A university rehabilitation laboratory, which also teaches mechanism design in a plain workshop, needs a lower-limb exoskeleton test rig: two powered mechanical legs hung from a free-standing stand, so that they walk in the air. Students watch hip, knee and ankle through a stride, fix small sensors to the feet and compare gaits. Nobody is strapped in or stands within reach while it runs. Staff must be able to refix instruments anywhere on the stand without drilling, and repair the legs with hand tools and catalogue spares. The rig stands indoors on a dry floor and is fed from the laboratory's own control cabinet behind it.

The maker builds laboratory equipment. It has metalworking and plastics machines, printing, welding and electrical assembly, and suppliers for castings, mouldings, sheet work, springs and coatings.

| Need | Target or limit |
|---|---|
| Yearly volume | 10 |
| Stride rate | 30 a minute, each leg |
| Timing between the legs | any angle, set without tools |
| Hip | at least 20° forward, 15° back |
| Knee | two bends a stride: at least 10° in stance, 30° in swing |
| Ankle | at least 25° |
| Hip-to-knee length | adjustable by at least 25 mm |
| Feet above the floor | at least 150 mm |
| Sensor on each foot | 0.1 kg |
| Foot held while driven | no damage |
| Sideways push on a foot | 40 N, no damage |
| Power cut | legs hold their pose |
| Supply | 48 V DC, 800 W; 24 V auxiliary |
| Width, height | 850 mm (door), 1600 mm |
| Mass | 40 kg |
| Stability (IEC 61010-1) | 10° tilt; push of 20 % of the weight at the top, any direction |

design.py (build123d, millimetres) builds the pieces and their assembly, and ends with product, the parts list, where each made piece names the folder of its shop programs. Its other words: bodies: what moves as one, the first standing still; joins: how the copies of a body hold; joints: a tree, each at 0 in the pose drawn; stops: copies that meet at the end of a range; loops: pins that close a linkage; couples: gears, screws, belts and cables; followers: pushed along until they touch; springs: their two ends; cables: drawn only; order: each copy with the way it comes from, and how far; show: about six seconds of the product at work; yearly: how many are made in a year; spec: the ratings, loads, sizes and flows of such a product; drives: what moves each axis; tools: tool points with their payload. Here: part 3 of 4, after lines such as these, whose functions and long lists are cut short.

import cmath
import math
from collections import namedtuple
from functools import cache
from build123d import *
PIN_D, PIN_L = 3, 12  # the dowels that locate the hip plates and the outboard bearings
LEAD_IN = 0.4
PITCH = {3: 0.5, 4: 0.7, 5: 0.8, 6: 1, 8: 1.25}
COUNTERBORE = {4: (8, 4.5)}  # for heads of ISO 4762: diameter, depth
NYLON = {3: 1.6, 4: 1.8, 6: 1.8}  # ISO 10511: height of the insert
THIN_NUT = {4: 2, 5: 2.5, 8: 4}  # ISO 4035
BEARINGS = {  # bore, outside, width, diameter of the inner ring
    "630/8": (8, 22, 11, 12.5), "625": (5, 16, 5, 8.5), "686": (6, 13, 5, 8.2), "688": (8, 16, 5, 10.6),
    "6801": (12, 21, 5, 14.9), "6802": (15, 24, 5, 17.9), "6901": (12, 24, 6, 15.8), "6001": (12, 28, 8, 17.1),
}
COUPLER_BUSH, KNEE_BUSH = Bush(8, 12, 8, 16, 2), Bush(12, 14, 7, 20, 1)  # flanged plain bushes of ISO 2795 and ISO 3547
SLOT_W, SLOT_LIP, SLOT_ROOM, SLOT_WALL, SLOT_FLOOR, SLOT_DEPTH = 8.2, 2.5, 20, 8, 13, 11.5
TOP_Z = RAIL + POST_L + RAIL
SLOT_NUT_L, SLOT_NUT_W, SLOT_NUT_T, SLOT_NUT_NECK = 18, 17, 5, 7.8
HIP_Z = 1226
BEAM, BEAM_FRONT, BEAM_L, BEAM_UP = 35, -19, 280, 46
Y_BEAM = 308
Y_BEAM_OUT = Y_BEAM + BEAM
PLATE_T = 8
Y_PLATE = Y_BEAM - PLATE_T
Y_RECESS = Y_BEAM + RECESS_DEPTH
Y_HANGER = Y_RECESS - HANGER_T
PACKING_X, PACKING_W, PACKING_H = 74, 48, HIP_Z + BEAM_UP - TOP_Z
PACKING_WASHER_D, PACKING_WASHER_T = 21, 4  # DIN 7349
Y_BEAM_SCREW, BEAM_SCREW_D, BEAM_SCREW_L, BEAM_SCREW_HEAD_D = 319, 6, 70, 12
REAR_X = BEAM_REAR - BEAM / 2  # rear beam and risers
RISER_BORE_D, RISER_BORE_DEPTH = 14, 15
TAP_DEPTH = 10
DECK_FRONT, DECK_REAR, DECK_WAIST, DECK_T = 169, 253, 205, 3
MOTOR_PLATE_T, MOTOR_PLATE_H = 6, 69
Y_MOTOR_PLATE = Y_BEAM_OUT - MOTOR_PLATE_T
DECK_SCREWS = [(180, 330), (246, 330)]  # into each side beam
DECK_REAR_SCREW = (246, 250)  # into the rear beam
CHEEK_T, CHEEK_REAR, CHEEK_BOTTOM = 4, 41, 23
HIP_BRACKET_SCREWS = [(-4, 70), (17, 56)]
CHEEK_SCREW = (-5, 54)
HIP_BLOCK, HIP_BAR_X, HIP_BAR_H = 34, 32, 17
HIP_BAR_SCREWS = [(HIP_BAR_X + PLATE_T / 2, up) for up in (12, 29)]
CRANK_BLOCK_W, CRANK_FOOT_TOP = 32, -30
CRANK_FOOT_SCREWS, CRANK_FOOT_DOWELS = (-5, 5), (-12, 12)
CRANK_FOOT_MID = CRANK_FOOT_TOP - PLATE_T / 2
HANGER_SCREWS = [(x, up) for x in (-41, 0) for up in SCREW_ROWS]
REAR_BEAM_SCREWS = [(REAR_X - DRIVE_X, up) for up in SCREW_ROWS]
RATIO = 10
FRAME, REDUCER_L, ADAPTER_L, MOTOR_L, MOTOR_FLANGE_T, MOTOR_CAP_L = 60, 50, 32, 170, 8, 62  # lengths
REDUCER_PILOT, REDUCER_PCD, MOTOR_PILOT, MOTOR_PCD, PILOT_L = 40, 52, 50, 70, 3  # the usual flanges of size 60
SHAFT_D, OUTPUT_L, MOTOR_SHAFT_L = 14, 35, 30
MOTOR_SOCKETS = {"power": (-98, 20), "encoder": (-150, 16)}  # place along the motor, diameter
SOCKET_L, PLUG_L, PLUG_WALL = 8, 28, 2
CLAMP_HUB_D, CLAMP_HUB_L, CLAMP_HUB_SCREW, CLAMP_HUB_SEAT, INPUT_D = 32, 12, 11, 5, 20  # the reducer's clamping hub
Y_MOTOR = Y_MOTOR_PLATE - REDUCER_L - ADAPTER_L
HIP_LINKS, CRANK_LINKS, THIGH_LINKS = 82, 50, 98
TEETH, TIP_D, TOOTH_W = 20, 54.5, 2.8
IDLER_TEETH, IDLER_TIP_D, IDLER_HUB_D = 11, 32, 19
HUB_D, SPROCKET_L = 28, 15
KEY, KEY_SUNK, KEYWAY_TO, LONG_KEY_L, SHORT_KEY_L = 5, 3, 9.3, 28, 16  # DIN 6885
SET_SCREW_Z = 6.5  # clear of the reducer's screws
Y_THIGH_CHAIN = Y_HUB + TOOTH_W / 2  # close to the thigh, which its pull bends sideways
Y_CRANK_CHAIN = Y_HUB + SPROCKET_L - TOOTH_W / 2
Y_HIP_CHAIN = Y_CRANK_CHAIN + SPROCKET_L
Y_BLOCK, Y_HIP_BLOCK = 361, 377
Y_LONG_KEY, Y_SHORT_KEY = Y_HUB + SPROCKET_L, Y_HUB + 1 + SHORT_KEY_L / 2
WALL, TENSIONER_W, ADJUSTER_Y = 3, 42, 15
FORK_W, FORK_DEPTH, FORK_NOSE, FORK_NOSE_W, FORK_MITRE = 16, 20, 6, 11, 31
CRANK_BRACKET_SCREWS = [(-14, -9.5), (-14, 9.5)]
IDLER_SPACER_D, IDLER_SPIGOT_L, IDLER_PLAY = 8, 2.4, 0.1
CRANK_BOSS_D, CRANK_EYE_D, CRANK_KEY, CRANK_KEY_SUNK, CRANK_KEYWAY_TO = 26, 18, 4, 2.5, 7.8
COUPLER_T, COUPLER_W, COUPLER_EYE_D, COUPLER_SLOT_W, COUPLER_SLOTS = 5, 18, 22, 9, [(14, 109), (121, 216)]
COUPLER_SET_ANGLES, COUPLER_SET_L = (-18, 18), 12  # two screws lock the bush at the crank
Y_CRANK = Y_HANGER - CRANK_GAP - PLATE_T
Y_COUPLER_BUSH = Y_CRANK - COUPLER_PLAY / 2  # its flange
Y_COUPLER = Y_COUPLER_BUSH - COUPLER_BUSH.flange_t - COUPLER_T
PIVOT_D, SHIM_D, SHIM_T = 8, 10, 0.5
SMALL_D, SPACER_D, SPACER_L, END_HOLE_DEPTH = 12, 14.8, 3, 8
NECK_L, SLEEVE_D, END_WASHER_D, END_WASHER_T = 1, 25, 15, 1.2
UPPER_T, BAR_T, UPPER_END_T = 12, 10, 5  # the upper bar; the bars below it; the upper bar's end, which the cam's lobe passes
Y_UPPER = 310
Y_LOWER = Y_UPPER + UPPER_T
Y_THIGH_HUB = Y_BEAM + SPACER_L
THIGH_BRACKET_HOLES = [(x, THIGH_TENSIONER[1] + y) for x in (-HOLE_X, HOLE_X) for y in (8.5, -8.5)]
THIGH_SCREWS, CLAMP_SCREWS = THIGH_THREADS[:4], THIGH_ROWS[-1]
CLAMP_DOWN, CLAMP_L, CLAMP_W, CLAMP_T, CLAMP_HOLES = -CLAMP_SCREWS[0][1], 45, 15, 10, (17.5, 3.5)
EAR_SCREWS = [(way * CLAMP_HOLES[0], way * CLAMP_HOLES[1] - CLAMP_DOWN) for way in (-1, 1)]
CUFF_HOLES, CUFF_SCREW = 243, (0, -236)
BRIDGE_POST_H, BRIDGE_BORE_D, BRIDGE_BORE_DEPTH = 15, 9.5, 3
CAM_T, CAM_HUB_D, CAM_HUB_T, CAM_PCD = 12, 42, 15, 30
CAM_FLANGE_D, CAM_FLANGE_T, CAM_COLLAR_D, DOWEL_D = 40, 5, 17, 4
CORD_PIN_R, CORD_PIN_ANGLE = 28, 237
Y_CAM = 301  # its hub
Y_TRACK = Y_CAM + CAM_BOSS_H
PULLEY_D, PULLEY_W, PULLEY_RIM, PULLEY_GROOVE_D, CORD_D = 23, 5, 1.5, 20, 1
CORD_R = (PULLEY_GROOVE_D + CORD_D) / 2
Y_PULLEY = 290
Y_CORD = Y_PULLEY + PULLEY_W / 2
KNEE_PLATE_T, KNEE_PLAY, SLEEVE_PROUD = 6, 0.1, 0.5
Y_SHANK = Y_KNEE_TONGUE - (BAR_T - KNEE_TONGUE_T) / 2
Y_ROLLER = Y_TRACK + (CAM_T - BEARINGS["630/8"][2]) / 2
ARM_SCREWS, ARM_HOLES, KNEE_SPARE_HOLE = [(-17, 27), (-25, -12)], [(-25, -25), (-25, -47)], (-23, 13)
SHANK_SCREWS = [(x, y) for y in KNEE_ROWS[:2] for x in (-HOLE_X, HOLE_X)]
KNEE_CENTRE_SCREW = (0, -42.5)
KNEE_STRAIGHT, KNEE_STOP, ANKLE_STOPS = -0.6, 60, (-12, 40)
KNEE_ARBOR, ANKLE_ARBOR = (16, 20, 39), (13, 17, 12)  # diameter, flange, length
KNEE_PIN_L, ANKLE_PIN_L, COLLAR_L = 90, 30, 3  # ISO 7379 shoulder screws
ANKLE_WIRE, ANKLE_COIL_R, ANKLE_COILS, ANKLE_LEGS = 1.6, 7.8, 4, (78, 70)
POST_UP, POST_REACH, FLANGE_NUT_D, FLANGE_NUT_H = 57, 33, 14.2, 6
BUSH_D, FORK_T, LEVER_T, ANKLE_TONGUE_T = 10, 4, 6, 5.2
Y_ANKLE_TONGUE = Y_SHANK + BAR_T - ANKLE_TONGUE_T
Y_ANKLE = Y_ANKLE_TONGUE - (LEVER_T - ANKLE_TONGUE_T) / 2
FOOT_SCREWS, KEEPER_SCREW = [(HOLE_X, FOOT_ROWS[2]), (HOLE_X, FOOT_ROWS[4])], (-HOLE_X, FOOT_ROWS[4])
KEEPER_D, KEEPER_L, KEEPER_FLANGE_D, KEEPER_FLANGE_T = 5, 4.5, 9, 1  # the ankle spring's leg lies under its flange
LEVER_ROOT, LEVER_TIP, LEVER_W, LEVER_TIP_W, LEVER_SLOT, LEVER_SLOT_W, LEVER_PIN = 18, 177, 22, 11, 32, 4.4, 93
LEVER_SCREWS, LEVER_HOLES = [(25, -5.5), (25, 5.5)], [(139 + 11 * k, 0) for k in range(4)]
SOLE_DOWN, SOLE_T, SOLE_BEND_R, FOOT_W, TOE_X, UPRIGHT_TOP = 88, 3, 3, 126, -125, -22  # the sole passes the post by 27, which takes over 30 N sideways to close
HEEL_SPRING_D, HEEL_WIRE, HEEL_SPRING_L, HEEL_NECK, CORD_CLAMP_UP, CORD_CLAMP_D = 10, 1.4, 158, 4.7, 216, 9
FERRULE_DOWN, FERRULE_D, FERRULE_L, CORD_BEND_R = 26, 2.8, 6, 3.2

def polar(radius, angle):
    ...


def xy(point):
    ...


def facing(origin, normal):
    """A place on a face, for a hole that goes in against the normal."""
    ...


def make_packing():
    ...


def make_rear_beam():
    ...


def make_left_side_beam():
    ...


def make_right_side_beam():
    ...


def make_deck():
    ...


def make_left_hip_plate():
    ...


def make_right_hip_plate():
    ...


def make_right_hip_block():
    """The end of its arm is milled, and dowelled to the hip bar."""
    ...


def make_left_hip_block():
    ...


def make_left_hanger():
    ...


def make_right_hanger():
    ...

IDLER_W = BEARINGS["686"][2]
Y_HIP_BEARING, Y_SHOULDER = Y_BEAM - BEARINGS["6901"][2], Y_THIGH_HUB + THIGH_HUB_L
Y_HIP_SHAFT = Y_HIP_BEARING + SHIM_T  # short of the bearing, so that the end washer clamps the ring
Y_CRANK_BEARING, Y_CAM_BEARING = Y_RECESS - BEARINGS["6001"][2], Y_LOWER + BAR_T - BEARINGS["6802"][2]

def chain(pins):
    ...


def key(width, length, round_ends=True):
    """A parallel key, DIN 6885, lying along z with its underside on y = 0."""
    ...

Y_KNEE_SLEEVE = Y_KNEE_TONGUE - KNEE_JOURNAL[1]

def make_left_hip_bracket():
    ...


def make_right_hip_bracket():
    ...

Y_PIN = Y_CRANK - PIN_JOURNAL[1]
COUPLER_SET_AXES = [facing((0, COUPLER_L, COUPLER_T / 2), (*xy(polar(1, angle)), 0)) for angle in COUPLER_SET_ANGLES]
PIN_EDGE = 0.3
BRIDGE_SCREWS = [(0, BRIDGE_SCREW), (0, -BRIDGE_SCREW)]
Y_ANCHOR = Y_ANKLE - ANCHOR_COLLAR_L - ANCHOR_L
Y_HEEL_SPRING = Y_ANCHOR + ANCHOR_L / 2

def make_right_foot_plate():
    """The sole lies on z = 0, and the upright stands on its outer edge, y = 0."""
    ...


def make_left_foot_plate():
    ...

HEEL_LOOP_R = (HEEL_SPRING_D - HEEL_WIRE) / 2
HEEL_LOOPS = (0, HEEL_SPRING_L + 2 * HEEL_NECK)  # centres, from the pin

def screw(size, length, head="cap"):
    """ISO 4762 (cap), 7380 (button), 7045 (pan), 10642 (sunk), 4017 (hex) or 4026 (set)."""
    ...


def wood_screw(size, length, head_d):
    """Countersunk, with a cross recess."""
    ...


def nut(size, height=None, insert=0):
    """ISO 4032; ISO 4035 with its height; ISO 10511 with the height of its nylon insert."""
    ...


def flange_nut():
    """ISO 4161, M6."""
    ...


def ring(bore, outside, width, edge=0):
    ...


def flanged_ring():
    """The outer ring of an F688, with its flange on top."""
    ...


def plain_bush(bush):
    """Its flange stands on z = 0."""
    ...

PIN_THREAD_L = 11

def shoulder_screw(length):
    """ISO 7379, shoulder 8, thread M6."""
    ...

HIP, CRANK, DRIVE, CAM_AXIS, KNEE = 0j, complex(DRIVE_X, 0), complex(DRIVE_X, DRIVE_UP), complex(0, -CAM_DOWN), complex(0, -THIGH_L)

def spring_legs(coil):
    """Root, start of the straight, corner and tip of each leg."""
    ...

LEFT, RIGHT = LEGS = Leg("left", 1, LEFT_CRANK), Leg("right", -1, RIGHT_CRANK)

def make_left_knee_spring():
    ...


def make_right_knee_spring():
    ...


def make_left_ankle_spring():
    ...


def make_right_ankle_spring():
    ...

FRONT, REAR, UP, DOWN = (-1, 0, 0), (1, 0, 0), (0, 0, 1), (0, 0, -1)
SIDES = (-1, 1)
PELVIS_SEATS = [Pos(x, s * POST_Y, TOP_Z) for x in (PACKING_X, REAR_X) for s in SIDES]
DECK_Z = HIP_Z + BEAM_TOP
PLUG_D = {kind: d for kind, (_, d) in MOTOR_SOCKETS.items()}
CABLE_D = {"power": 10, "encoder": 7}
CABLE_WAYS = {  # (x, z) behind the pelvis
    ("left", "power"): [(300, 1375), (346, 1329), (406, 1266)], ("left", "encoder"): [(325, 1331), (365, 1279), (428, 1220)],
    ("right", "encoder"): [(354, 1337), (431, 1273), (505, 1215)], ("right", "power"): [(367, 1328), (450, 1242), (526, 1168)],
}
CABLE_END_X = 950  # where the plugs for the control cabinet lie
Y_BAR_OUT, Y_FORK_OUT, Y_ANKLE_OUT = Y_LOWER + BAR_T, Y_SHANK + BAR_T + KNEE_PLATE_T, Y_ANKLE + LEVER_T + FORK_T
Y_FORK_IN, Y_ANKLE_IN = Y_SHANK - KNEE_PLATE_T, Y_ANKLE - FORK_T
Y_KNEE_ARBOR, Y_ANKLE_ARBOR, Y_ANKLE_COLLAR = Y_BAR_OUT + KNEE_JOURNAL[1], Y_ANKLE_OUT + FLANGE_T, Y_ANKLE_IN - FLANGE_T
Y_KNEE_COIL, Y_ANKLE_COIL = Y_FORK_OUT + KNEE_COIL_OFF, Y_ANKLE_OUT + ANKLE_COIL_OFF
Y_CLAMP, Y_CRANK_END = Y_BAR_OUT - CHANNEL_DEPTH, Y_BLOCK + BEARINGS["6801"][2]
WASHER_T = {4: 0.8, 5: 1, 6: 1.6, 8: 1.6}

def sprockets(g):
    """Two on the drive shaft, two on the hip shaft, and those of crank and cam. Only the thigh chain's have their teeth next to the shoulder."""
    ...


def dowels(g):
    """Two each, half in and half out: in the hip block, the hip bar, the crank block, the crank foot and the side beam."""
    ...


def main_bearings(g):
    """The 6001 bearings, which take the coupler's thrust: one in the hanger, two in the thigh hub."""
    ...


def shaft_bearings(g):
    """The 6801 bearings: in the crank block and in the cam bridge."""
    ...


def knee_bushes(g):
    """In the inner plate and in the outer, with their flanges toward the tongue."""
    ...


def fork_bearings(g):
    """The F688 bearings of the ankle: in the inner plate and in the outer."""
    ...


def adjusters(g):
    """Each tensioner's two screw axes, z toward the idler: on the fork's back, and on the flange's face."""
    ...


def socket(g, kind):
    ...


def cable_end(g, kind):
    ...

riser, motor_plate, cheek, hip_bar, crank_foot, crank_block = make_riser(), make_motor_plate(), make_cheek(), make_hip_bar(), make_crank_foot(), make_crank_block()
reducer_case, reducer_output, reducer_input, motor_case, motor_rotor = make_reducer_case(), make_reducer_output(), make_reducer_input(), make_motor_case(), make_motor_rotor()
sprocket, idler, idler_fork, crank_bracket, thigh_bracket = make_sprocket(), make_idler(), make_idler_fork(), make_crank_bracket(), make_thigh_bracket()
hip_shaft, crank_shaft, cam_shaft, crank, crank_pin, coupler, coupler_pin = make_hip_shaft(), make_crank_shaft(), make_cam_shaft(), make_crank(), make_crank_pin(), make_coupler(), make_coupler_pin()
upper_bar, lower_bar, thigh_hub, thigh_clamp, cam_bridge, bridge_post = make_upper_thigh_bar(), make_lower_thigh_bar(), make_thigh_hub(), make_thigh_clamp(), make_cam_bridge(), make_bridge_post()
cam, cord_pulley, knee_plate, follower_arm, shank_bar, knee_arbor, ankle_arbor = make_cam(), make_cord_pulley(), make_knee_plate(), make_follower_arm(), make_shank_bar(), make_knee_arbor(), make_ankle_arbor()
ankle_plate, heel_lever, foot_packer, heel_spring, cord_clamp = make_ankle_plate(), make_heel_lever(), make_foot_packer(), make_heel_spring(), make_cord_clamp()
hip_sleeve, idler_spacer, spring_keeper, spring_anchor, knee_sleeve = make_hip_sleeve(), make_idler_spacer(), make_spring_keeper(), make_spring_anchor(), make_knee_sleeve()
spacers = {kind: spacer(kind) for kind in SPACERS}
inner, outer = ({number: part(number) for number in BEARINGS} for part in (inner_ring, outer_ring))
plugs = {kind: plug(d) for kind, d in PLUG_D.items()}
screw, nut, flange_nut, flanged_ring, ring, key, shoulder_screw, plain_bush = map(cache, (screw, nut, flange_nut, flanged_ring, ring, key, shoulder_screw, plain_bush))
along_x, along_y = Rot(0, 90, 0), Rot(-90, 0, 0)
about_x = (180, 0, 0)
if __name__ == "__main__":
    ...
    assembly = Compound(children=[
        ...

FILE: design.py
        Pos(PACKING_X, 0, TOP_Z) * make_packing(),  # Packing-1
        *[place * Pos(0, 0, PACKING_H) * ring(8.4, PACKING_WASHER_D, PACKING_WASHER_T) for place in PELVIS_SEATS[:2]],  # Packing washer
        *[place * Pos(0, 0, PACKING_H + PACKING_WASHER_T) * screw(8, 55) for place in PELVIS_SEATS[:2]],  # Packing screw
        *[place * riser for place in PELVIS_SEATS[2:]],  # Riser
        Pos(REAR_X, 0, HIP_Z + BEAM_UP) * make_rear_beam(),  # Rear beam-1
        *[place * Pos(0, 0, PACKING_H + BEAM - RISER_BORE_DEPTH) * screw(8, 70) for place in PELVIS_SEATS[2:]],  # Riser screw
        Pos(0, 0, DECK_Z) * make_deck(),  # Deck-1
        *[Pos(x, s * y, DECK_Z + DECK_T) * screw(5, 12) for s in SIDES for x, y in (*DECK_SCREWS, DECK_REAR_SCREW)],  # Deck screw
        *[g.flat(g.motor, Y_MOTOR_PLATE, MOTOR_PLATE_T) * motor_plate for g in LEGS],  # Motor plate
        LEFT.flat(LEFT.pelvis, Y_BEAM) * make_left_side_beam(),  # Left side beam-1
        RIGHT.flat(RIGHT.pelvis, Y_BEAM) * make_right_side_beam(),  # Right side beam-1
        *[Pos(PACKING_X, s * Y_BEAM_SCREW, DECK_Z) * wood_screw(BEAM_SCREW_D, BEAM_SCREW_L, BEAM_SCREW_HEAD_D) for s in SIDES],  # Side beam screw
        LEFT.flat(LEFT.hanger, Y_HANGER) * make_left_hanger(),  # Left hanger-1
        RIGHT.flat(RIGHT.hanger, Y_HANGER) * make_right_hanger(),  # Right hanger-1
        *[g.outward(g.hanger, Y_RECESS, at) * screw(5, 20, "sunk") for g in LEGS for at in REAR_BEAM_SCREWS],  # Rear beam screw
        *[g.inward(g.hanger, Y_HANGER, at) * screw(5, 20) for g in LEGS for at in HANGER_SCREWS],  # Hanger screw
        LEFT.flat(LEFT.pelvis, Y_PLATE) * make_left_hip_plate(),  # Left hip plate-1
        RIGHT.flat(RIGHT.pelvis, Y_PLATE) * make_right_hip_plate(),  # Right hip plate-1
        *[g.flat(g.pelvis, Y_BEAM_OUT, CHEEK_T) * cheek for g in LEGS],  # Cheek
        *[g.outward(g.pelvis, Y_BEAM_OUT + CHEEK_T, CHEEK_SCREW) * screw(5, 45, "pan") for g in LEGS],  # Cheek screw
        *[g.outward(g.pelvis, Y_BEAM, (HIP_BAR_X + PLATE_T / 2, 0)) * Rot(0, -90, 0) * Pos(0, 0, -PLATE_T / 2) * hip_bar for g in LEGS],  # Hip bar
        *[g.inward(g.pelvis, Y_PLATE, at) * screw(5, 16) for g in LEGS for at in HIP_BAR_SCREWS],  # Hip bar screw
        LEFT.flat(LEFT.pelvis, Y_HIP_BLOCK + PLATE_T) * make_left_hip_block(),  # Left hip block-1
        RIGHT.flat(RIGHT.pelvis, Y_HIP_BLOCK + PLATE_T) * make_right_hip_block(),  # Right hip block-1
        *[g.flat(g.pelvis, Y_HIP_BLOCK + PLATE_T / 2, 0, (HIP_BAR_X + PLATE_T, HIP_BAR_H / 2)) * along_x * screw(4, 16, "button") for g in LEGS],  # Hip block screw
        *[g.outward(g.hanger, Y_RECESS, (0, CRANK_FOOT_MID)) * crank_foot for g in LEGS],  # Crank foot
        *[g.inward(g.hanger, Y_HANGER + COUNTERBORE[4][1], (x, CRANK_FOOT_MID)) * screw(4, 14) for g in LEGS for x in CRANK_FOOT_SCREWS],  # Crank foot screw
        *[g.inward(g.hanger, Y_BLOCK + PLATE_T) * crank_block for g in LEGS],  # Crank block
        *[g.flat(g.hanger, Y_BLOCK + PLATE_T / 2, 0, (x, CRANK_FOOT_TOP - PLATE_T)) * Rot(90, 0, 0) * screw(4, 16, "button") for g in LEGS for x in CRANK_FOOT_SCREWS],  # Crank block screw
        *[place * ring(0, PIN_D, PIN_L, PIN_EDGE) for g in LEGS for place in dowels(g)],  # Block dowel
        *[g.outward(g.motor, Y_MOTOR_PLATE) * reducer_case for g in LEGS],  # Reducer case
        *[g.outward(g.drive, Y_MOTOR_PLATE - REDUCER_L / 2) * reducer_output for g in LEGS],  # Reducer output
        *[g.outward(g.motor, Y_MOTOR + PILOT_L + 1) * reducer_input for g in LEGS],  # Reducer input
        *[g.outward(g.motor, Y_MOTOR + PILOT_L + 1) * facing((CLAMP_HUB_SCREW, CLAMP_HUB_SEAT, CLAMP_HUB_L / 2), (0, 1, 0)) * screw(4, 12) for g in LEGS],  # Hub screw
        *[g.outward(g.motor, Y_BEAM_OUT, xy(polar(REDUCER_PCD / 2, 45 + 90 * k))) * screw(5, 16) for g in LEGS for k in range(4)],  # Reducer screw
        *[g.outward(g.motor, Y_MOTOR) * motor_case for g in LEGS],  # Motor case
        *[g.outward(g.motor, Y_MOTOR - MOTOR_L + MOTOR_CAP_L + 1) * motor_rotor for g in LEGS],  # Motor rotor
        *[g.inward(g.motor, Y_MOTOR - MOTOR_FLANGE_T, xy(polar(MOTOR_PCD / 2, 45 + 90 * k))) * screw(4, 16) for g in LEGS for k in range(4)],  # Motor screw
        *[place * plugs["power"] for g in LEGS for place in (socket(g, "power"), cable_end(g, "power"))],  # Power plug
        *[place * plugs["encoder"] for g in LEGS for place in (socket(g, "encoder"), cable_end(g, "encoder"))],  # Encoder plug
        *[place * sprocket for g in LEGS for place in sprockets(g)],  # Sprocket
        *[place * facing((0, HUB_D / 2, SET_SCREW_Z), (0, 1, 0)) * screw(4, 5, "set") for g in LEGS for place in sprockets(g)],  # Sprocket set screw
        *[g.flat(link, Y_LONG_KEY, 0, (0, SHAFT_D / 2 - KEY_SUNK)) * key(KEY, LONG_KEY_L) for g in LEGS for link in (g.drive, g.hip_shaft)],  # Long key
        *[g.flat(link, Y_SHORT_KEY, 0, (0, SHAFT_D / 2 - KEY_SUNK)) * key(KEY, SHORT_KEY_L) for g in LEGS for link in (g.crank, g.cam)],  # Short key
        LEFT.flat(LEFT.pelvis, Y_CRANK_CHAIN) * chain(LEFT.crank_chain),  # Left crank chain-1
        RIGHT.flat(RIGHT.pelvis, Y_CRANK_CHAIN) * chain(RIGHT.crank_chain),  # Right crank chain-1
        LEFT.flat(LEFT.pelvis, Y_HIP_CHAIN) * chain(LEFT.hip_chain),  # Left hip chain-1
        RIGHT.flat(RIGHT.pelvis, Y_HIP_CHAIN) * chain(RIGHT.hip_chain),  # Right hip chain-1
        LEFT.flat(LEFT.thigh, Y_THIGH_CHAIN) * chain(LEFT.thigh_chain),  # Left thigh chain-1
        RIGHT.flat(RIGHT.thigh, Y_THIGH_CHAIN) * chain(RIGHT.thigh_chain),  # Right thigh chain-1
        LEFT.outward(LEFT.tensioners[0][0], Y_BEAM_OUT + CHEEK_T) * make_left_hip_bracket(),  # Left hip bracket-1
        RIGHT.outward(RIGHT.tensioners[0][0], Y_BEAM_OUT + CHEEK_T, turn=about_x) * make_right_hip_bracket(),  # Right hip bracket-1
        *[g.outward(g.pelvis, Y_BEAM_OUT + CHEEK_T + WALL, at) * screw(5, 50) for g in LEGS for at in HIP_BRACKET_SCREWS],  # Hip bracket screw
        *[g.outward(g.tensioners[1][0], Y_BEAM_OUT, turn=about_x) * crank_bracket for g in LEGS],  # Crank bracket
        *[g.outward(g.tensioners[1][0], Y_BEAM_OUT + WALL, at) * screw(5, 12) for g in LEGS for at in CRANK_BRACKET_SCREWS],  # Crank bracket screw
        *[g.outward(g.tensioners[2][0], Y_LOWER, turn=about_x) * thigh_bracket for g in LEGS],  # Thigh bracket
        *[g.outward(g.thigh, Y_LOWER + WALL, at) * screw(4, 8) for g in LEGS for at in THIGH_BRACKET_HOLES[::3]],  # Thigh bracket screw
        *[g.outward(fork, plane, turn=about_x) * idler_fork for g in LEGS for _, fork, _, plane in g.tensioners],  # Idler fork
        *[back * Pos(0, 0, WALL) * screw(4, 25, "hex") for g in LEGS for back, _ in adjusters(g)],  # Adjusting screw
        *[place * nut(4, THIN_NUT[4]) for g in LEGS for back, face in adjusters(g) for place in (back * Pos(0, 0, -THIN_NUT[4]), face, face * Pos(0, 0, -WALL - THIN_NUT[4]))],  # Adjusting nut
        *[g.outward(wheel, plane - IDLER_W / 2) * idler for g in LEGS for _, _, wheel, plane in g.tensioners],  # Idler
        *[g.outward(wheel, plane - IDLER_W / 2) * inner["686"] for g in LEGS for _, _, wheel, plane in g.tensioners],  # Idler inner ring
        *[g.outward(wheel, plane - IDLER_W / 2) * outer["686"] for g in LEGS for _, _, wheel, plane in g.tensioners],  # Idler outer ring
        *[place * idler_spacer for g in LEGS for _, fork, _, plane in g.tensioners for place in (g.inward(fork, plane - IDLER_W / 2 + IDLER_SPIGOT_L), g.outward(fork, plane + IDLER_W / 2 - IDLER_SPIGOT_L))],  # Idler spacer
        *[g.outward(fork, plane + FORK_W / 2) * screw(4, 18) for g in LEGS for _, fork, _, plane in g.tensioners],  # Idler screw
        *[g.inward(fork, plane - FORK_W / 2) * nut(4, THIN_NUT[4]) for g in LEGS for _, fork, _, plane in g.tensioners],  # Idler nut
        *[place * inner["6001"] for g in LEGS for place in main_bearings(g)],  # Main inner ring
        *[place * outer["6001"] for g in LEGS for place in main_bearings(g)],  # Main outer ring
        *[place * inner["6801"] for g in LEGS for place in shaft_bearings(g)],  # Shaft inner ring
        *[place * outer["6801"] for g in LEGS for place in shaft_bearings(g)],  # Shaft outer ring
        *[g.outward(g.pelvis, y) * inner["6901"] for g in LEGS for y in (Y_HIP_BEARING, Y_HIP_BLOCK)],  # Hip inner ring
        *[g.outward(g.pelvis, y) * outer["6901"] for g in LEGS for y in (Y_HIP_BEARING, Y_HIP_BLOCK)],  # Hip outer ring
        *[g.outward(g.shank, Y_PULLEY) * inner["688"] for g in LEGS],  # Pivot inner ring
        *[g.outward(g.shank, Y_PULLEY) * outer["688"] for g in LEGS],  # Pivot outer ring
        *[place * inner["688"] for g in LEGS for place in fork_bearings(g)],  # Fork inner ring
        *[place * flanged_ring() for g in LEGS for place in fork_bearings(g)],  # Fork outer ring
        *[g.outward(g.hip_shaft, Y_HIP_SHAFT) * hip_shaft for g in LEGS],  # Hip shaft
        *[g.outward(g.pelvis, Y_THIGH_HUB + BEARINGS["6001"][2]) * hip_sleeve for g in LEGS],  # Hip sleeve
        *[g.inward(g.hip_shaft, Y_HIP_BEARING) * ring(5.3, END_WASHER_D, END_WASHER_T) for g in LEGS],  # Hip shaft washer
        *[g.inward(g.hip_shaft, Y_HIP_BEARING - END_WASHER_T) * screw(5, 10) for g in LEGS],  # Hip shaft screw
        *[g.outward(g.crank, Y_CRANK) * crank_shaft for g in LEGS],  # Crank shaft
        *[g.outward(link, y) * spacers["shaft"] for g in LEGS for link, y in ((g.hanger, Y_CRANK + PLATE_T), (g.pelvis, Y_BEAM), (g.hanger, Y_CRANK_END))],  # Shaft spacer
        *[g.outward(g.crank, Y_CRANK_END + SPACER_L) * ring(5.3, END_WASHER_D, END_WASHER_T) for g in LEGS],  # Crank shaft washer
        *[g.outward(g.crank, Y_CRANK_END + SPACER_L + END_WASHER_T) * screw(5, 8, "hex") for g in LEGS],  # Crank shaft screw
        *[g.outward(g.crank, Y_CRANK) * crank for g in LEGS],  # Crank
        *[g.flat(g.crank, Y_CRANK + PLATE_T / 2, 0, (0, SMALL_D / 2 - CRANK_KEY_SUNK)) * key(CRANK_KEY, PLATE_T, False) for g in LEGS],  # Crank key
        *[g.flat(g.crank, Y_CRANK + PLATE_T / 2, 0, (0, SMALL_D / 2 - CRANK_KEY_SUNK + CRANK_KEY + 5)) * along_y * screw(4, 5, "set") for g in LEGS],  # Crank set screw
        *[g.outward(g.crank_pin, Y_PIN) * crank_pin for g in LEGS],  # Crank pin
        *[g.flat(g.coupler, Y_COUPLER, COUPLER_T) * coupler for g in LEGS],  # Coupler
        *[g.inward(link, Y_COUPLER_BUSH) * plain_bush(COUPLER_BUSH) for g in LEGS for link in (g.crank_pin, g.coupler_pin)],  # Coupler bush
        *[g.flat(g.coupler, Y_COUPLER, COUPLER_T) * axis * Pos(0, 0, COUPLER_BUSH.outside / 2 + COUPLER_SET_L) * screw(3, COUPLER_SET_L) for g in LEGS for axis in COUPLER_SET_AXES],  # Coupler set screw
        *[g.outward(g.coupler_pin, Y_PIN) * coupler_pin for g in LEGS],  # Coupler pin
        *[g.inward(link, Y_PIN) * ring(5.3, 10, WASHER_T[5]) for g in LEGS for link in (g.crank_pin, g.coupler_pin)],  # Coupler washer
        *[g.inward(link, Y_PIN - WASHER_T[5]) * screw(5, 8) for g in LEGS for link in (g.crank_pin, g.coupler_pin)],  # Coupler screw
        *[g.outward(g.coupler_pin, Y_LOWER) * ring(8.4, 16, WASHER_T[8]) for g in LEGS],  # Coupler pin washer
        *[g.outward(g.coupler_pin, Y_LOWER + WASHER_T[8]) * screw(8, 10) for g in LEGS],  # Coupler pin screw
        *[g.inward(g.thigh, Y_LOWER) * upper_bar for g in LEGS],  # Upper thigh bar
        *[g.outward(g.thigh, Y_THIGH_HUB) * thigh_hub for g in LEGS],  # Thigh hub
        *[g.inward(g.thigh, Y_BAR_OUT) * lower_bar for g in LEGS],  # Lower thigh bar
        *[g.outward(g.thigh, Y_BAR_OUT, at) * screw(4, 16, "button") for g in LEGS for at in THIGH_SCREWS],  # Thigh screw
        *[g.inward(g.thigh, Y_CLAMP + CLAMP_T, (0, -CLAMP_DOWN)) * thigh_clamp for g in LEGS],  # Thigh clamp
        *[g.inward(g.thigh, Y_LOWER - UPPER_END_T, at) * screw(4, 20) for g in LEGS for at in CLAMP_SCREWS],  # Clamp screw
        *[g.inward(g.thigh, Y_CLAMP, at) * screw(3, 10) for g in LEGS for at in EAR_SCREWS],  # Ear screw
        *[g.outward(g.thigh, Y_BAR_OUT, CUFF_SCREW) * screw(4, 16, "button") for g in LEGS],  # Cuff screw
        *[g.inward(g.thigh, Y_LOWER, CUFF_SCREW) * nut(4) for g in LEGS],  # Cuff nut
        *[g.outward(g.bridge, Y_BAR_OUT, at) * bridge_post for g in LEGS for at in BRIDGE_SCREWS],  # Bridge post
        *[g.inward(g.bridge, Y_BLOCK + PLATE_T) * cam_bridge for g in LEGS],  # Cam bridge
        *[g.outward(g.bridge, Y_BLOCK + PLATE_T - BRIDGE_BORE_DEPTH, at) * screw(5, 40) for g in LEGS for at in BRIDGE_SCREWS],  # Bridge screw
        *[g.outward(g.bridge, Y_CAM_BEARING) * inner["6802"] for g in LEGS],  # Cam inner ring
        *[g.outward(g.bridge, Y_CAM_BEARING) * outer["6802"] for g in LEGS],  # Cam outer ring
        *[g.outward(g.cam, Y_CAM) * cam_shaft for g in LEGS],  # Cam shaft
        *[g.outward(g.cam, Y_BAR_OUT) * spacers["cam"] for g in LEGS],  # Cam spacer
        *[g.flat(g.cam, Y_CAM, CAM_HUB_T) * cam for g in LEGS],  # Cam
        *[g.inward(g.cam, Y_CAM + CAM_HUB_T + CAM_FLANGE_T, (0, CAM_PCD / 2)) * ring(0, DOWEL_D, 14, LEAD_IN) for g in LEGS],  # Cam dowel
        *[g.inward(g.cam, Y_CAM, xy(polar(CAM_PCD / 2, 45 + 90 * k))) * screw(5, 20) for g in LEGS for k in range(4)],  # Cam screw
        *[g.outward(link, Y_PULLEY) * cord_pulley for g in LEGS for link in (g.eye, g.shank)],  # Cord pulley
        *[g.outward(g.eye, Y_PULLEY) * inner["625"] for g in LEGS],  # Eye inner ring
        *[g.outward(g.eye, Y_PULLEY) * outer["625"] for g in LEGS],  # Eye outer ring
        *[g.outward(g.eye, Y_PULLEY + PULLEY_W) * spacers["eye"] for g in LEGS],  # Eye spacer
        *[g.inward(g.eye, Y_PULLEY) * screw(5, 30) for g in LEGS],  # Eye screw
        *[g.outward(g.eye, Y_TRACK + CAM_T) * nut(5, THIN_NUT[5]) for g in LEGS],  # Eye nut
        *[g.flat(g.shank, y, KNEE_PLATE_T) * knee_plate for g in LEGS for y in (Y_FORK_IN, Y_SHANK + BAR_T)],  # Knee plate
        *[place * plain_bush(KNEE_BUSH) for g in LEGS for place in knee_bushes(g)],  # Knee bush
        *[g.outward(g.shank, Y_KNEE_SLEEVE) * knee_sleeve for g in LEGS],  # Knee sleeve
        *[g.flat(g.shank, Y_SHANK, BAR_T) * follower_arm for g in LEGS],  # Follower arm
        *[g.inward(g.shank, Y_SHANK + BAR_T) * shank_bar for g in LEGS],  # Shank bar
        *[g.outward(g.shank, Y_FORK_OUT, at) * screw(4, 30, "button") for g in LEGS for at in SHANK_SCREWS + ARM_SCREWS],  # Knee plate screw
        *[g.inward(g.shank, Y_FORK_IN, at) * nut(4, insert=NYLON[4]) for g in LEGS for at in SHANK_SCREWS + ARM_SCREWS],  # Knee plate nut
        *[g.outward(g.shank, Y_FORK_OUT, KNEE_CENTRE_SCREW) * ring(5.3, 10, WASHER_T[5]) for g in LEGS],  # Knee centre washer
        *[g.outward(g.shank, Y_FORK_OUT + WASHER_T[5], KNEE_CENTRE_SCREW) * screw(5, 16) for g in LEGS],  # Knee centre screw
        *[g.outward(g.roller, Y_SHANK + BAR_T) * ring(8.4, 16, WASHER_T[8]) for g in LEGS],  # Roller washer
        *[g.outward(g.roller, Y_SHANK + BAR_T + WASHER_T[8]) * screw(8, 40, "hex") for g in LEGS],  # Roller bolt
        *[g.inward(g.roller, Y_SHANK) * spacers["roller"] for g in LEGS],  # Roller spacer
        *[g.outward(g.roller, Y_ROLLER) * inner["630/8"] for g in LEGS],  # Roller inner ring
        *[g.outward(g.roller, Y_ROLLER) * outer["630/8"] for g in LEGS],  # Roller
        *[g.inward(g.roller, Y_ROLLER - SHIM_T) * nut(8, THIN_NUT[8]) for g in LEGS],  # Roller nut
        *[g.inward(g.roller, Y_ROLLER) * ring(8.1, SHIM_D, SHIM_T) for g in LEGS],  # Shim
        *[g.outward(g.foot, Y_ANKLE_TONGUE - SHIM_T) * spacers["bush"] for g in LEGS],  # Pivot bush
        *[g.outward(g.shank, Y_KNEE_ARBOR) * knee_arbor for g in LEGS],  # Knee arbor
        *[g.outward(g.shank, Y_KNEE_ARBOR + KNEE_ARBOR[2]) * shoulder_screw(KNEE_PIN_L) for g in LEGS],  # Knee pin
        *[g.outward(g.shank, Y_PULLEY + PULLEY_W) * spacers["knee"] for g in LEGS],  # Knee spacer
        *[g.inward(link, y) * spacers["collar"] for g in LEGS for link, y in ((g.shank, Y_PULLEY), (g.foot, Y_ANKLE_COLLAR))],  # Pivot collar
        *[g.inward(link, y - COLLAR_L) * ring(6.4, 12, WASHER_T[6]) for g in LEGS for link, y in ((g.shank, Y_PULLEY), (g.foot, Y_ANKLE_COLLAR))],  # Pivot washer
        *[g.inward(link, y - COLLAR_L - WASHER_T[6]) * nut(6, insert=NYLON[6]) for g in LEGS for link, y in ((g.shank, Y_PULLEY), (g.foot, Y_ANKLE_COLLAR))],  # Pivot nut
        LEFT.flat(LEFT.shank, Y_KNEE_COIL) * make_left_knee_spring(),  # Left knee spring-1
        RIGHT.flat(RIGHT.shank, Y_KNEE_COIL) * make_right_knee_spring(),  # Right knee spring-1
        *[g.outward(g.spring_post, Y_SHANK + BAR_T + POST_REACH) * screw(6, 50) for g in LEGS],  # Spring post
        *[place * flange_nut() for g in LEGS for place in (g.outward(g.spring_post, Y_SHANK + BAR_T), g.inward(g.spring_post, Y_SHANK))],  # Post nut
        *[g.flat(g.foot, y, FORK_T) * ankle_plate for g in LEGS for y in (Y_ANKLE_IN, Y_ANKLE + LEVER_T)],  # Ankle plate
        *[g.flat(g.foot, Y_ANKLE, LEVER_T) * heel_lever for g in LEGS],  # Heel lever
        *[g.outward(g.foot, Y_ANKLE_OUT, at) * screw(4, 20, "button") for g in LEGS for at in LEVER_SCREWS],  # Lever screw
        *[g.inward(g.foot, Y_ANKLE_IN, at) * nut(4, insert=NYLON[4]) for g in LEGS for at in LEVER_SCREWS],  # Lever nut
        *[g.flat(g.foot, Y_ANKLE, LEVER_T - SOLE_T) * foot_packer for g in LEGS],  # Foot packer
        LEFT.flat(LEFT.foot, Y_ANKLE + LEVER_T, 0, (0, -SOLE_DOWN)) * along_y * make_left_foot_plate(),  # Left foot plate-1
        RIGHT.flat(RIGHT.foot, Y_ANKLE + LEVER_T, 0, (0, -SOLE_DOWN)) * along_y * make_right_foot_plate(),  # Right foot plate-1
        *[g.outward(g.foot, Y_ANKLE_OUT, at) * screw(3, 20) for g in LEGS for at in FOOT_SCREWS],  # Foot screw
        *[g.outward(g.foot, Y_ANKLE_OUT, KEEPER_SCREW) * spring_keeper for g in LEGS],  # Spring keeper
        *[g.outward(g.foot, Y_ANKLE_OUT + KEEPER_L, KEEPER_SCREW) * screw(3, 25) for g in LEGS],  # Keeper screw
        *[g.inward(g.foot, Y_ANKLE_IN, at) * nut(3, insert=NYLON[3]) for g in LEGS for at in (*FOOT_SCREWS, KEEPER_SCREW)],  # Foot nut
        *[g.outward(g.foot, Y_ANKLE_ARBOR) * ankle_arbor for g in LEGS],  # Ankle arbor
        *[g.outward(g.foot, Y_ANKLE_ARBOR + ANKLE_ARBOR[2]) * shoulder_screw(ANKLE_PIN_L) for g in LEGS],  # Ankle pin
        LEFT.flat(LEFT.foot, Y_ANKLE_COIL) * make_left_ankle_spring(),  # Left ankle spring-1
        RIGHT.flat(RIGHT.foot, Y_ANKLE_COIL) * make_right_ankle_spring(),  # Right ankle spring-1
        *[g.outward(g.foot, Y_ANKLE + LEVER_T, (LEVER_PIN, 0)) * screw(4, 25) for g in LEGS],  # Heel pin
        *[g.outward(g.foot, Y_ANCHOR, (LEVER_PIN, 0)) * spring_anchor for g in LEGS],  # Spring anchor
        *[g.inward(g.foot, Y_ANCHOR, (LEVER_PIN, 0)) * ring(4.3, 9, WASHER_T[4]) for g in LEGS],  # Heel washer
        *[g.inward(g.foot, Y_ANCHOR - WASHER_T[4], (LEVER_PIN, 0)) * nut(4, insert=NYLON[4]) for g in LEGS],  # Heel lock nut
        *[g.flat(g.heel, Y_HEEL_SPRING) * heel_spring for g in LEGS],  # Heel spring
        *[g.flat(g.heel, Y_HEEL_SPRING, 0, (0, CORD_CLAMP_UP)) * cord_clamp for g in LEGS],  # Cord clamp
        *[g.flat(g.eye, Y_CORD, 0, (0, -FERRULE_DOWN - FERRULE_L)) * along_y * ring(2 * CORD_D, FERRULE_D, FERRULE_L) for g in LEGS],  # Cord ferrule
    ])

# ================================================================ The product
STEEL, LINK_STEEL, SHAFT_STEEL, FREE_STEEL, SPRING_WIRE = "mild steel S235", "structural steel S355", "steel C45", "free-cutting steel 11SMnPb30", "spring steel"
ALUMINIUM, PROFILE, ACETAL, BEECH = "aluminium 6061-T6", "aluminium 6063-T6", "acetal (POM)", "beech"

MADE = {  # material and finish: pieces
    (PROFILE, "aluminium"): ["Base rail", "Outrigger", "Cross rail", "Post", "Top rail", "Middle rail", "Left hip bracket", "Right hip bracket", "Crank bracket", "Thigh bracket", "Idler fork"],
    (ALUMINIUM, "aluminium"): ["Riser", "Rear beam", "Left side beam", "Right side beam", "Left hip plate", "Right hip plate", "Cheek", "Thigh clamp", "Cord pulley"],
    (BEECH, "cherry"): ["Packing"],
    (STEEL, "#45443f steel"): ["Deck", "Motor plate"],
    (STEEL, "#6f6a61 steel"): ["Left hanger", "Right hanger", "Hip bar", "Left hip block", "Right hip block", "Crank foot", "Crank block", "Bridge post", "Cam bridge"],
    (LINK_STEEL, "#6f6a61 steel"): ["Crank", "Coupler", "Upper thigh bar", "Lower thigh bar", "Knee plate", "Follower arm", "Shank bar", "Ankle plate", "Heel lever", "Foot packer"],
    (STEEL, "blackened steel"): ["Left foot plate", "Right foot plate"],
    (SHAFT_STEEL, "#8c897f steel"): ["Sprocket", "Idler", "Hip shaft", "Crank shaft", "Cam shaft", "Crank pin", "Coupler pin", "Thigh hub", "Knee sleeve"],
    (FREE_STEEL, "#8c897f steel"): ["Shaft spacer", "Cam spacer", "Idler spacer", "Roller spacer", "Knee spacer", "Eye spacer", "Pivot collar", "Hip sleeve", "Pivot bush", "Spring keeper", "Spring anchor"],
    (FREE_STEEL, "blackened steel"): ["Knee arbor", "Ankle arbor"],
    (ACETAL, "white plastic"): ["Cam"],
    (SPRING_WIRE, "zinc steel"): ["Left knee spring", "Right knee spring", "Left ankle spring", "Right ankle spring"],
}
BLACK = {
    "Deck screw": "ISO4762 M5x12", "Rear beam screw": "ISO10642 M5x20", "Hanger screw": "ISO4762 M5x20", "Hip bar screw": "ISO4762 M5x16", "Crank foot screw": "ISO4762 M4x14",
    "Reducer screw": "ISO4762 M5x16", "Sprocket set screw": "ISO4026 M4x5", "Crank set screw": "ISO4026 M4x5", "Hip bracket screw": "ISO4762 M5x50",
    "Crank bracket screw": "ISO4762 M5x12", "Thigh bracket screw": "ISO4762 M4x8", "Adjusting screw": "ISO4017 M4x25", "Idler screw": "ISO4762 M4x18", "Coupler screw": "ISO4762 M5x8",
    "Coupler pin screw": "ISO4762 M8x10", "Clamp screw": "ISO4762 M4x20", "Cam screw": "ISO4762 M5x20", "Eye screw": "ISO4762 M5x30", "Spring post": "ISO4762 M6x50", "Hub screw": "ISO4762 M4x12",
    "Hip shaft screw": "ISO4762 M5x10", "Knee centre screw": "ISO4762 M5x16", "Ear screw": "ISO4762 M3x10",
}
BRIGHT = {
    "Bracket screw": "ISO4762 M8x16", "Roller washer": "ISO7089 M8", "Packing screw": "ISO4762 M8x55", "Riser screw": "ISO4762 M8x70", "Cheek screw": "ISO7045 M5x45",
    "Hip block screw": "ISO7380 M4x16", "Crank block screw": "ISO7380 M4x16", "Motor screw": "ISO4762 M4x16", "Adjusting nut": "ISO4035 M4", "Idler nut": "ISO4035 M4",
    "Coupler washer": "ISO7089 M5", "Coupler pin washer": "ISO7089 M8", "Thigh screw": "ISO7380 M4x16", "Bridge screw": "ISO4762 M5x40", "Cam dowel": "ISO2338 4x14", "Eye nut": "ISO4035 M5",
    "Knee plate screw": "ISO7380 M4x30", "Knee plate nut": "ISO10511 M4", "Roller bolt": "ISO4017 M8x40", "Roller nut": "ISO4035 M8", "Pivot washer": "ISO7089 M6", "Pivot nut": "ISO7040 M6",
    "Lever screw": "ISO7380 M4x20", "Lever nut": "ISO10511 M4", "Foot screw": "ISO4762 M3x20", "Foot nut": "ISO10511 M3", "Heel pin": "ISO4762 M4x25",
    "Heel washer": "ISO7089 M4", "Heel lock nut": "ISO10511 M4", "Block dowel": "ISO2338 3x12", "Coupler set screw": "ISO4762 M3x12", "Cuff screw": "ISO7380 M4x16", "Cuff nut": "ISO4032 M4",
    "Knee centre washer": "ISO7089 M5", "Keeper screw": "ISO4762 M3x25", "Side beam screw": "WOOD 6x70", "Crank shaft screw": "ISO4017 M5x8",
}
RINGS = {f"{name} {part} ring": number for part in ("inner", "outer") for name, number in (("Idler", 686), ("Main", 6001), ("Shaft", 6801), ("Hip", 6901), ("Pivot", 688), ("Cam", 6802), ("Eye", 625))}
EACH = {  # copies on one leg, where more than one
    "Deck screw": 3, "Rear beam screw": 2, "Hanger screw": 4, "Hip bar screw": 2, "Crank foot screw": 2, "Crank block screw": 2, "Reducer screw": 4, "Motor screw": 4, "Power plug": 2, "Encoder plug": 2,
    "Sprocket": 6, "Sprocket set screw": 6, "Long key": 2, "Short key": 2, "Hip bracket screw": 2, "Crank bracket screw": 2, "Thigh bracket screw": 2, "Idler fork": 3, "Adjusting screw": 6,
    "Adjusting nut": 18, "Idler": 3, "Idler inner ring": 3, "Idler outer ring": 3, "Idler spacer": 6, "Idler screw": 3, "Idler nut": 3, "Shaft inner ring": 2, "Shaft outer ring": 2,
    "Hip inner ring": 2, "Hip outer ring": 2, "Main inner ring": 3, "Main outer ring": 3, "Fork inner ring": 2, "Fork outer ring": 2, "Shaft spacer": 3, "Coupler washer": 2, "Coupler screw": 2, "Thigh screw": 4, "Clamp screw": 2,
    "Bridge post": 2, "Bridge screw": 2, "Cam screw": 4, "Cord pulley": 2, "Knee plate": 2, "Knee plate screw": 6, "Knee plate nut": 6, "Pivot collar": 2, "Pivot washer": 2,
    "Pivot nut": 2, "Post nut": 2, "Ankle plate": 2, "Lever screw": 2, "Lever nut": 2, "Foot screw": 2, "Foot nut": 3, "Corner bracket": 7, "Bracket screw": 14,
    "Block dowel": 10, "Coupler set screw": 2, "Coupler bush": 2, "Knee bush": 2, "Ear screw": 2,
}
REDUCER = "planetary reducer, size 60, one stage, 10:1, 15 N m rated, 24 N m peak"
MOTOR = "servo motor, 60 frame, 48 V 400 W 3000 rpm, with 24 V spring-applied brake and multi-turn absolute encoder"
ROLLER = "ball bearing 630/8-2RS, 8 x 22 x 11"
# At the reducer's output, with the 10 A and 15 A that the servo drive can give; the brake slips at 13 N m. Walking at full speed takes up to 5 N m.
RATED, PEAK, SPEED = 12, 18, 180


def tapped(size, start, end, male=False):
    return {"male": male, "d": size, "pitch": PITCH[size], "from": start, "to": end}


def on_circle(size, circle, start, end):
    return [tapped(size, [*xy(p), start], [*xy(p), end]) for p in (polar(circle / 2, 45 + 90 * k) for k in range(4))]


def plug_thread(plug_d, start, end, male=False):
    return {"male": male, "d": plug_d - 2 * PLUG_WALL, "pitch": 1, "from": start, "to": end}


def pivot_screw(length):
    return {"bought": f"shoulder screw ISO 7379 8x{length} M6", "material": "steel", "finish": "blackened steel", "threads": [tapped(6, [0, 0, -length], [0, 0, -length - PIN_THREAD_L], True)]}


UNITS = {
    "Corner bracket": {"bought": "die-cast corner bracket 40 x 40 for slot 8", "material": "aluminium", "finish": "#77787a paint"},
    "Packing washer": {"bought": "heavy washer DIN 7349, 8.4 x 21 x 4", "material": "steel", "finish": "zinc steel"},
    "Slot nut": {"bought": "slot nut M8 for slot 8", "material": "steel", "finish": "zinc steel", "threads": [tapped(8, [0, 0, -SHIM_T], [0, 0, -SLOT_LIP - SLOT_NUT_T])]},
    "Reducer case": {"bought": REDUCER, "material": "aluminium", "finish": "aluminium", "grams": 950,
                     "threads": on_circle(5, REDUCER_PCD, 0, -TAP_DEPTH - 2) + on_circle(4, MOTOR_PCD, -REDUCER_L - ADAPTER_L, TAP_DEPTH - REDUCER_L - ADAPTER_L)},
    "Reducer output": {"bought": REDUCER, "material": "steel", "finish": "steel", "grams": 95},
    "Reducer input": {"bought": REDUCER, "material": "steel", "finish": "steel", "grams": 125,
                      "threads": [tapped(4, *[[CLAMP_HUB_SCREW, y, CLAMP_HUB_L / 2] for y in (-1, -CLAMP_HUB_SCREW)])]},
    "Motor case": {"bought": MOTOR, "material": "aluminium", "finish": "#2c2c2c paint", "grams": 1640,
                   "threads": [plug_thread(d, [0, FRAME / 2 + SOCKET_L, z], [0, FRAME / 2, z], True) for z, d in MOTOR_SOCKETS.values()]},
    "Motor rotor": {"bought": MOTOR, "material": "steel", "finish": "steel", "grams": 160},
    "Power plug": {"bought": "keyed round plug, 6 poles, 30 A, for motor phases, earth and brake", "material": "plastic", "finish": "black plastic", "grams": 35,
                   "threads": [plug_thread(PLUG_D["power"], [0, 0, 0], [0, 0, SOCKET_L])]},
    "Encoder plug": {"bought": "keyed round plug, 7 poles, shielded, for the encoder", "material": "plastic", "finish": "black plastic", "grams": 20,
                     "threads": [plug_thread(PLUG_D["encoder"], [0, 0, 0], [0, 0, SOCKET_L])]},
    "Long key": {"bought": "parallel key DIN 6885 A 5x5x28", "material": "steel", "finish": "steel"},
    "Short key": {"bought": "parallel key DIN 6885 A 5x5x16", "material": "steel", "finish": "steel"},
    "Crank key": {"bought": "parallel key DIN 6885 B 4x4x8", "material": "steel", "finish": "steel"},
    **{f"{g.name.title()} {name} chain": {"bought": f"roller chain ISO 606 05B-1, {links} links with connecting link", "material": "steel", "finish": "#74726c steel"}
       for g in LEGS for name, links in (("crank", CRANK_LINKS), ("hip", HIP_LINKS), ("thigh", THIGH_LINKS))},
    "Roller": {"bought": ROLLER, "material": "steel", "finish": "blackened steel"},
    "Roller inner ring": {"bought": ROLLER, "material": "steel", "finish": "steel"},
    **{f"{name} shaft washer": {"bought": "large washer ISO 7093, 5.3 x 15 x 1.2", "material": "steel", "finish": "zinc steel"} for name in ("Hip", "Crank")},
    "Coupler bush": {"bought": "flanged plain bush ISO 2795, oiled sintered bronze, 8 x 12 x 8, flange 16 x 2", "material": "sintered bronze", "finish": "bronze"},
    "Knee bush": {"bought": "flanged plain bush ISO 3547, steel lined with PTFE, 12 x 14 x 7, flange 20 x 1", "material": "steel", "finish": "steel"},
    **{f"Fork {part} ring": {"bought": "flanged ball bearing F688-2RS, 8 x 16 x 5", "material": "steel", "finish": "steel"} for part in ("inner", "outer")},
    "Shim": {"bought": "precision shim ring 8 x 10 x 0.5", "material": "steel", "finish": "steel"},
    "Post nut": {"bought": "flange nut ISO 4161 M6", "material": "steel", "finish": "zinc steel", "threads": [tapped(6, [0, 0, 0], [0, 0, FLANGE_NUT_H])]},
    "Knee pin": pivot_screw(KNEE_PIN_L),
    "Ankle pin": pivot_screw(ANKLE_PIN_L),
    "Heel spring": {"bought": "tension spring 1.4 x 10 x 175 with loops, 0.55 N/mm, 15 N initial tension", "material": "spring steel", "finish": "#4a4740 steel", "grams": 38},
    "Cord ferrule": {"bought": "crimp ferrule DIN 3093 for 1 mm wire rope", "material": "aluminium", "finish": "aluminium"},
    "Cord clamp": {"bought": "screw clamp nipple for 1 mm wire rope", "material": "steel", "finish": "blackened steel"},
}
PIECES = {
    **{name: {"folder": name.lower().replace(" ", "_"), "material": material, "finish": finish} for (material, finish), names in MADE.items() for name in names},
    **{name: {"bought": part, "finish": "blackened steel"} for name, part in BLACK.items()},
    **{name: {"bought": part, "finish": "zinc steel"} for name, part in BRIGHT.items()},
    **{name: {"bought": f"BEARING {number}"} for name, number in RINGS.items()},
    **UNITS,
}
TENSIONERS = ("hip", "crank", "thigh")


def tensioner_parts(g, k):
    pair = (2 * k, 2 * k + 1)
    return [g.copy(name, k) for name in ("Idler fork", "Idler inner ring", "Idler screw", "Idler nut")] + g.copies("Adjusting screw", *pair) + g.copies("Idler spacer", *pair) + g.copies("Adjusting nut", *range(6 * k, 6 * k + 6))


def leg_bodies(g):
    c = g.copies
    every = lambda *names: [copy for name in names for copy in c(name)]
    wheels = lambda *picks: c("Sprocket", *picks) + c("Sprocket set screw", *picks)
    on_pin = lambda k: [g.copy(name, k) for name in ("Pivot collar", "Pivot washer", "Pivot nut")]
    bodies = {
        "rotor": every("Motor rotor", "Reducer input", "Hub screw"),
        "drive shaft": c("Reducer output") + c("Long key", 0) + wheels(0, 1),
        "crank": every("Crank shaft", "Crank", "Crank key", "Crank set screw", "Crank pin", "Crank shaft washer", "Crank shaft screw") + wheels(4) + c("Shaft spacer", 0, 2)
        + [g.copy(name) for name in ("Short key", "Main inner ring", "Shaft inner ring", "Coupler washer", "Coupler screw")],
        "coupler": every("Coupler", "Coupler set screw", "Coupler bush"),
        "hip shaft": every("Hip shaft", "Hip inner ring", "Hip sleeve", "Hip shaft washer", "Hip shaft screw") + wheels(2, 3) + c("Long key", 1) + c("Shaft spacer", 1) + c("Main inner ring", 1, 2),
        "thigh": every("Upper thigh bar", "Thigh hub", "Lower thigh bar", "Thigh screw", "Thigh clamp", "Clamp screw", "Ear screw", "Bridge post", "Cam bridge", "Bridge screw", "Cam outer ring",
                       "Coupler pin", "Coupler pin washer", "Coupler pin screw", "Thigh bracket", "Thigh bracket screw", "Knee sleeve", "Knee pin", "Knee arbor", "Knee spacer", "Pivot inner ring", "Cuff screw", "Cuff nut")
        + c("Coupler washer", 1) + c("Coupler screw", 1) + c("Main outer ring", 1, 2) + c("Shaft outer ring", 1) + on_pin(0) + tensioner_parts(g, 2) + [g.handed("thigh chain")],
        "cam": every("Cam shaft", "Cam", "Cam spacer", "Cam dowel", "Cam screw", "Cam inner ring", "Eye inner ring", "Eye spacer", "Eye screw", "Eye nut") + wheels(5) + c("Short key", 1) + c("Shaft inner ring", 1),
        "cord eye": c("Cord pulley", 0) + every("Eye outer ring", "Cord ferrule"),
        "shank": every("Shank bar", "Knee plate", "Follower arm", "Knee plate screw", "Knee plate nut", "Roller bolt", "Roller washer", "Roller spacer", "Roller inner ring", "Roller nut",
                       "Knee centre screw", "Knee centre washer", "Spring post", "Post nut", "Ankle pin", "Ankle arbor", "Shim", "Knee bush", "Pivot bush", "Fork inner ring")
        + on_pin(1) + [g.handed("knee spring")],
        "roller": c("Roller"),
        "knee pulley": c("Cord pulley", 1) + c("Pivot outer ring"),
        "foot": every("Ankle plate", "Heel lever", "Lever screw", "Lever nut", "Foot packer", "Foot screw", "Spring keeper", "Keeper screw", "Foot nut", "Heel pin", "Spring anchor", "Heel washer", "Heel lock nut")
        + c("Fork outer ring") + [g.handed("foot plate"), g.handed("ankle spring")],
        "heel spring": every("Heel spring", "Cord clamp"),
        **{f"{name} idler": c("Idler", k) + c("Idler outer ring", k) for k, name in enumerate(TENSIONERS)},
    }
    return {f"{g.name} {name}": copies for name, copies in bodies.items()}


def leg_joins(g):
    c, h = g.copy, g.handed
    pressed = [
        *[(ring, c("Thigh hub")) for ring in g.copies("Main outer ring", 1, 2)], (c("Shaft outer ring", 1), c("Cam bridge")),
        *zip(g.copies("Shaft inner ring"), map(c, ("Crank shaft", "Cam shaft"))),
        (c("Hip outer ring"), h("hip plate")), (c("Hip inner ring", 1), c("Hip shaft")),
        *[(dowel, (h("hip block"), c("Hip bar"), c("Crank block"), c("Crank foot"), h("side beam"))[k // 2]) for k, dowel in enumerate(g.copies("Block dowel"))],
        *[(bush, c("Coupler")) for bush in g.copies("Coupler bush")],
        *[(bush, c("Idler inner ring", k // 2)) for k, bush in enumerate(g.copies("Idler spacer"))],
        (c("Pivot outer ring"), c("Cord pulley", 1)),
        *zip(g.copies("Knee bush") + g.copies("Fork outer ring"), g.copies("Knee plate") + g.copies("Ankle plate")),
        *zip(g.copies("Idler outer ring"), g.copies("Idler")),
        *[(c(a), c(b)) for a, b in (("Cam outer ring", "Lower thigh bar"), ("Cam inner ring", "Cam shaft"), ("Eye outer ring", "Cord pulley"), ("Thigh hub", "Upper thigh bar"),
                                    ("Crank pin", "Crank"), ("Cam dowel", "Cam shaft"), ("Main inner ring", "Crank shaft"), ("Knee sleeve", "Lower thigh bar"), ("Pivot bush", "Shank bar"))],
    ]
    return [*[[*pair, "press"] for pair in pressed], [c("Reducer input"), c("Motor rotor"), "clamp"], [c("Motor plate"), "Deck-1", "weld"]]  # the weld is a TIG fillet


def leg_joints(g):
    """Positive turns the drive the way it walks, swings the thigh forward, bends the knee, pulls the cord and points the toes down."""
    def hinge(name, on, moves, link, y, way=1, **more):
        return {"name": f"{g.name} {name}", "type": "hinge", "on": on if on == "frame" else f"{g.name} {on}", "moves": f"{g.name} {moves}", "at": g.point(link, y), "axis": [0, way, 0], **more}
    pull = [abs(CAM_AXIS - KNEE + offset) - abs(CAM_AXIS - KNEE + polar(CORD_PIN_R, CORD_PIN_ANGLE + g.cam_angle)) for offset in (-1j * CORD_PIN_R, 1j * CORD_PIN_R)]
    return [
        hinge("drive", "frame", "drive shaft", g.drive, Y_MOTOR_PLATE),
        hinge("rotor", "frame", "rotor", g.motor, Y_MOTOR),
        hinge("crank", "frame", "crank", g.crank, Y_RECESS),
        hinge("coupler", "crank", "coupler", g.crank_pin, Y_COUPLER + COUPLER_T / 2),
        hinge("hip shaft", "frame", "hip shaft", g.pelvis, Y_BEAM),
        hinge("hip", "hip shaft", "thigh", g.pelvis, Y_UPPER + UPPER_T / 2),  # the shaft turns on in the hub, while the coupler swings the thigh from 25 degrees forward to 21 back
        hinge("cam", "thigh", "cam", g.cam, Y_BAR_OUT),
        hinge("knee", "thigh", "shank", g.shank, Y_SHANK + BAR_T / 2, -1, range=[round(limit - g.knee_angle, 1) for limit in (KNEE_STRAIGHT, KNEE_STOP)]),
        hinge("roller", "shank", "roller", g.roller, Y_TRACK + CAM_T / 2),
        hinge("knee pulley", "thigh", "knee pulley", g.shank, Y_CORD),
        {"name": f"{g.name} cord", "type": "slide", "on": f"{g.name} knee pulley", "moves": f"{g.name} cord eye", "at": g.point(g.eye, Y_CORD), "axis": g.way(g.eye, 90),
         "range": [math.floor(pull[0] - 0.5), math.ceil(pull[1] + 0.5)]},  # what the pin on the cam draws over the knee pulley
        hinge("ankle", "shank", "foot", g.foot, Y_ANKLE + LEVER_T / 2, -1, range=[round(limit - g.ankle_angle, 1) for limit in ANKLE_STOPS]),
        hinge("heel spring", "foot", "heel spring", g.heel, Y_HEEL_SPRING, -1),
        *[hinge(f"{name} idler", "thigh" if name == "thigh" else "frame", f"{name} idler", wheel, plane) for name, (_, _, wheel, plane) in zip(TENSIONERS, g.tensioners)],
    ]


def leg_loops(g):
    return [{"between": [f"{g.name} {first}", f"{g.name} {second}"], "at": g.point(link, y), "axis": [0, 1, 0]}
            for first, second, link, y in (("coupler", "thigh", g.coupler_pin, Y_COUPLER + COUPLER_T / 2), ("cord eye", "cam", g.eye, Y_CORD))]


def leg_couples(g):
    c, n = g.copy, lambda name: f"{g.name} {name}"
    by_chain = lambda follows, drive, ratio, wheel, driver, chain: {"follows": n(follows), "drive": n(drive), "ratio": ratio, "between": [wheel, c("Sprocket", driver)],
                                                                    "belt": g.handed(f"{chain} chain"), "crossed": ratio < 0}
    idling, lever = round(-TEETH / IDLER_TEETH, 3), round(math.degrees(1 / LEVER_PIN), 1)
    return [
        {"follows": n("rotor"), "drive": n("drive"), "ratio": RATIO, "between": [c("Reducer input"), c("Reducer output")], "unit": True},
        by_chain("crank", "drive", 1, c("Sprocket", 4), 0, "crank"),
        by_chain("hip shaft", "drive", 1, c("Sprocket", 3), 1, "hip"),
        # The cam turns on the thigh as the hip shaft does. The hip is counted the other way, thigh on shaft, so the sign turns round.
        by_chain("cam", "hip", -1, c("Sprocket", 5), 2, "thigh"),
        by_chain("hip idler", "drive", idling, c("Idler", 0), 1, "hip"),
        by_chain("crank idler", "drive", idling, c("Idler", 1), 0, "crank"),
        by_chain("thigh idler", "cam", idling, c("Idler", 2), 5, "thigh"),
        {"follows": n("ankle"), "drive": n("cord"), "ratio": lever, "cable": True},
        {"follows": n("heel spring"), "drive": n("cord"), "ratio": -lever, "cable": True},
    ]


def leg_springs(g):
    def spring(name, lower, upper, link, y, coil):
        ends = [g.point(link, y + tip.Z, (tip.X, tip.Y)) for *_, tip in spring_legs(coil)]
        return {"copy": g.handed(name), "from": [f"{g.name} {lower}", ends[0]], "to": [f"{g.name} {upper}", ends[1]]}

    return [spring("knee spring", "shank", "thigh", g.shank, Y_KNEE_COIL, g.knee_spring()),
            spring("ankle spring", "foot", "shank", g.foot, Y_ANKLE_COIL, g.ankle_spring()._replace(legs=(ANKLE_LEGS[0], POST_UP)))]  # its upper leg runs on past the post


def leg_cables(g):
    n = lambda name: f"{g.name} {name}"
    cables = []
    for kind in MOTOR_SOCKETS:
        x, y, z = (socket(g, kind) * Pos(0, 0, PLUG_L)).position
        way, low = CABLE_WAYS[g.name, kind], PLUG_D[kind] / 2
        slope = [way[2][0] - way[0][0], 0, way[2][1] - way[0][1]]
        cables.append({"d": CABLE_D[kind], "finish": "black rubber", "through": [
            ["frame", [x, y, z], UP], ["frame", [x + 36, y, z + 32], REAR], *[["frame", [px, y, pz], slope] for px, pz in way],
            ["frame", [CABLE_END_X - 260, y, 700], [1, 0, -9]], ["frame", [CABLE_END_X - 220, y, 140], [1, 0, -8]], ["frame", [CABLE_END_X - 100, y, low], REAR], ["frame", [CABLE_END_X - PLUG_L, y, low], REAR]]})
    # The cord: a crimped eye round the pulley on the cam, in front of the knee's pulley, through the heel spring's loop and back to its clamp.
    eye = lambda at, angle: [n("cord eye"), g.point(g.eye, Y_CORD, at), g.way(g.eye, angle)]
    heel = lambda at, dy, way: [n("heel spring"), g.point(g.heel, Y_HEEL_SPRING + dy, at), way]
    up, down, bight = g.way(g.heel, 90), g.way(g.heel, 270), HEEL_LOOPS[1] + HEEL_LOOP_R - (HEEL_WIRE + CORD_D) / 2
    strand, ferrule = CORD_D / 2, -FERRULE_DOWN - FERRULE_L
    cables.append({"d": CORD_D, "finish": "stainless steel", "through": [
        eye((strand, ferrule), 90), eye((strand, -FERRULE_DOWN), 90), eye((CORD_R, 0), 90), eye((0, CORD_R), 180), eye((-CORD_R, 0), 270),
        eye((-strand, -FERRULE_DOWN), 270), eye((-strand, ferrule), 270),
        [n("knee pulley"), g.point(g.thigh, Y_CORD, xy(KNEE + polar(CORD_R, g.upper_run - 90))), g.way(g.thigh, g.upper_run)],
        [n("shank"), g.point(g.thigh, Y_CORD, xy(KNEE + polar(CORD_R, g.lower_run + 90))), down],
        heel((-strand, CORD_CLAMP_UP), 0, down), heel((0, bight + CORD_BEND_R), -CORD_BEND_R, down), heel((0, bight), 0, (0, -g.side, 0)),
        heel((0, bight + CORD_BEND_R), CORD_BEND_R, up), heel((strand, CORD_CLAMP_UP), 0, up), heel((strand, CORD_CLAMP_UP + CORD_CLAMP_D), 0, up)]})
    return cables


def put(copies, way, travel=60):
    return {"put": [copies] if isinstance(copies, str) else list(copies), "from": list(way), "travel": travel}


def group(name, first, *steps):
    return {"group": name, "steps": [{"put": [first] if isinstance(first, str) else first}, *steps]}
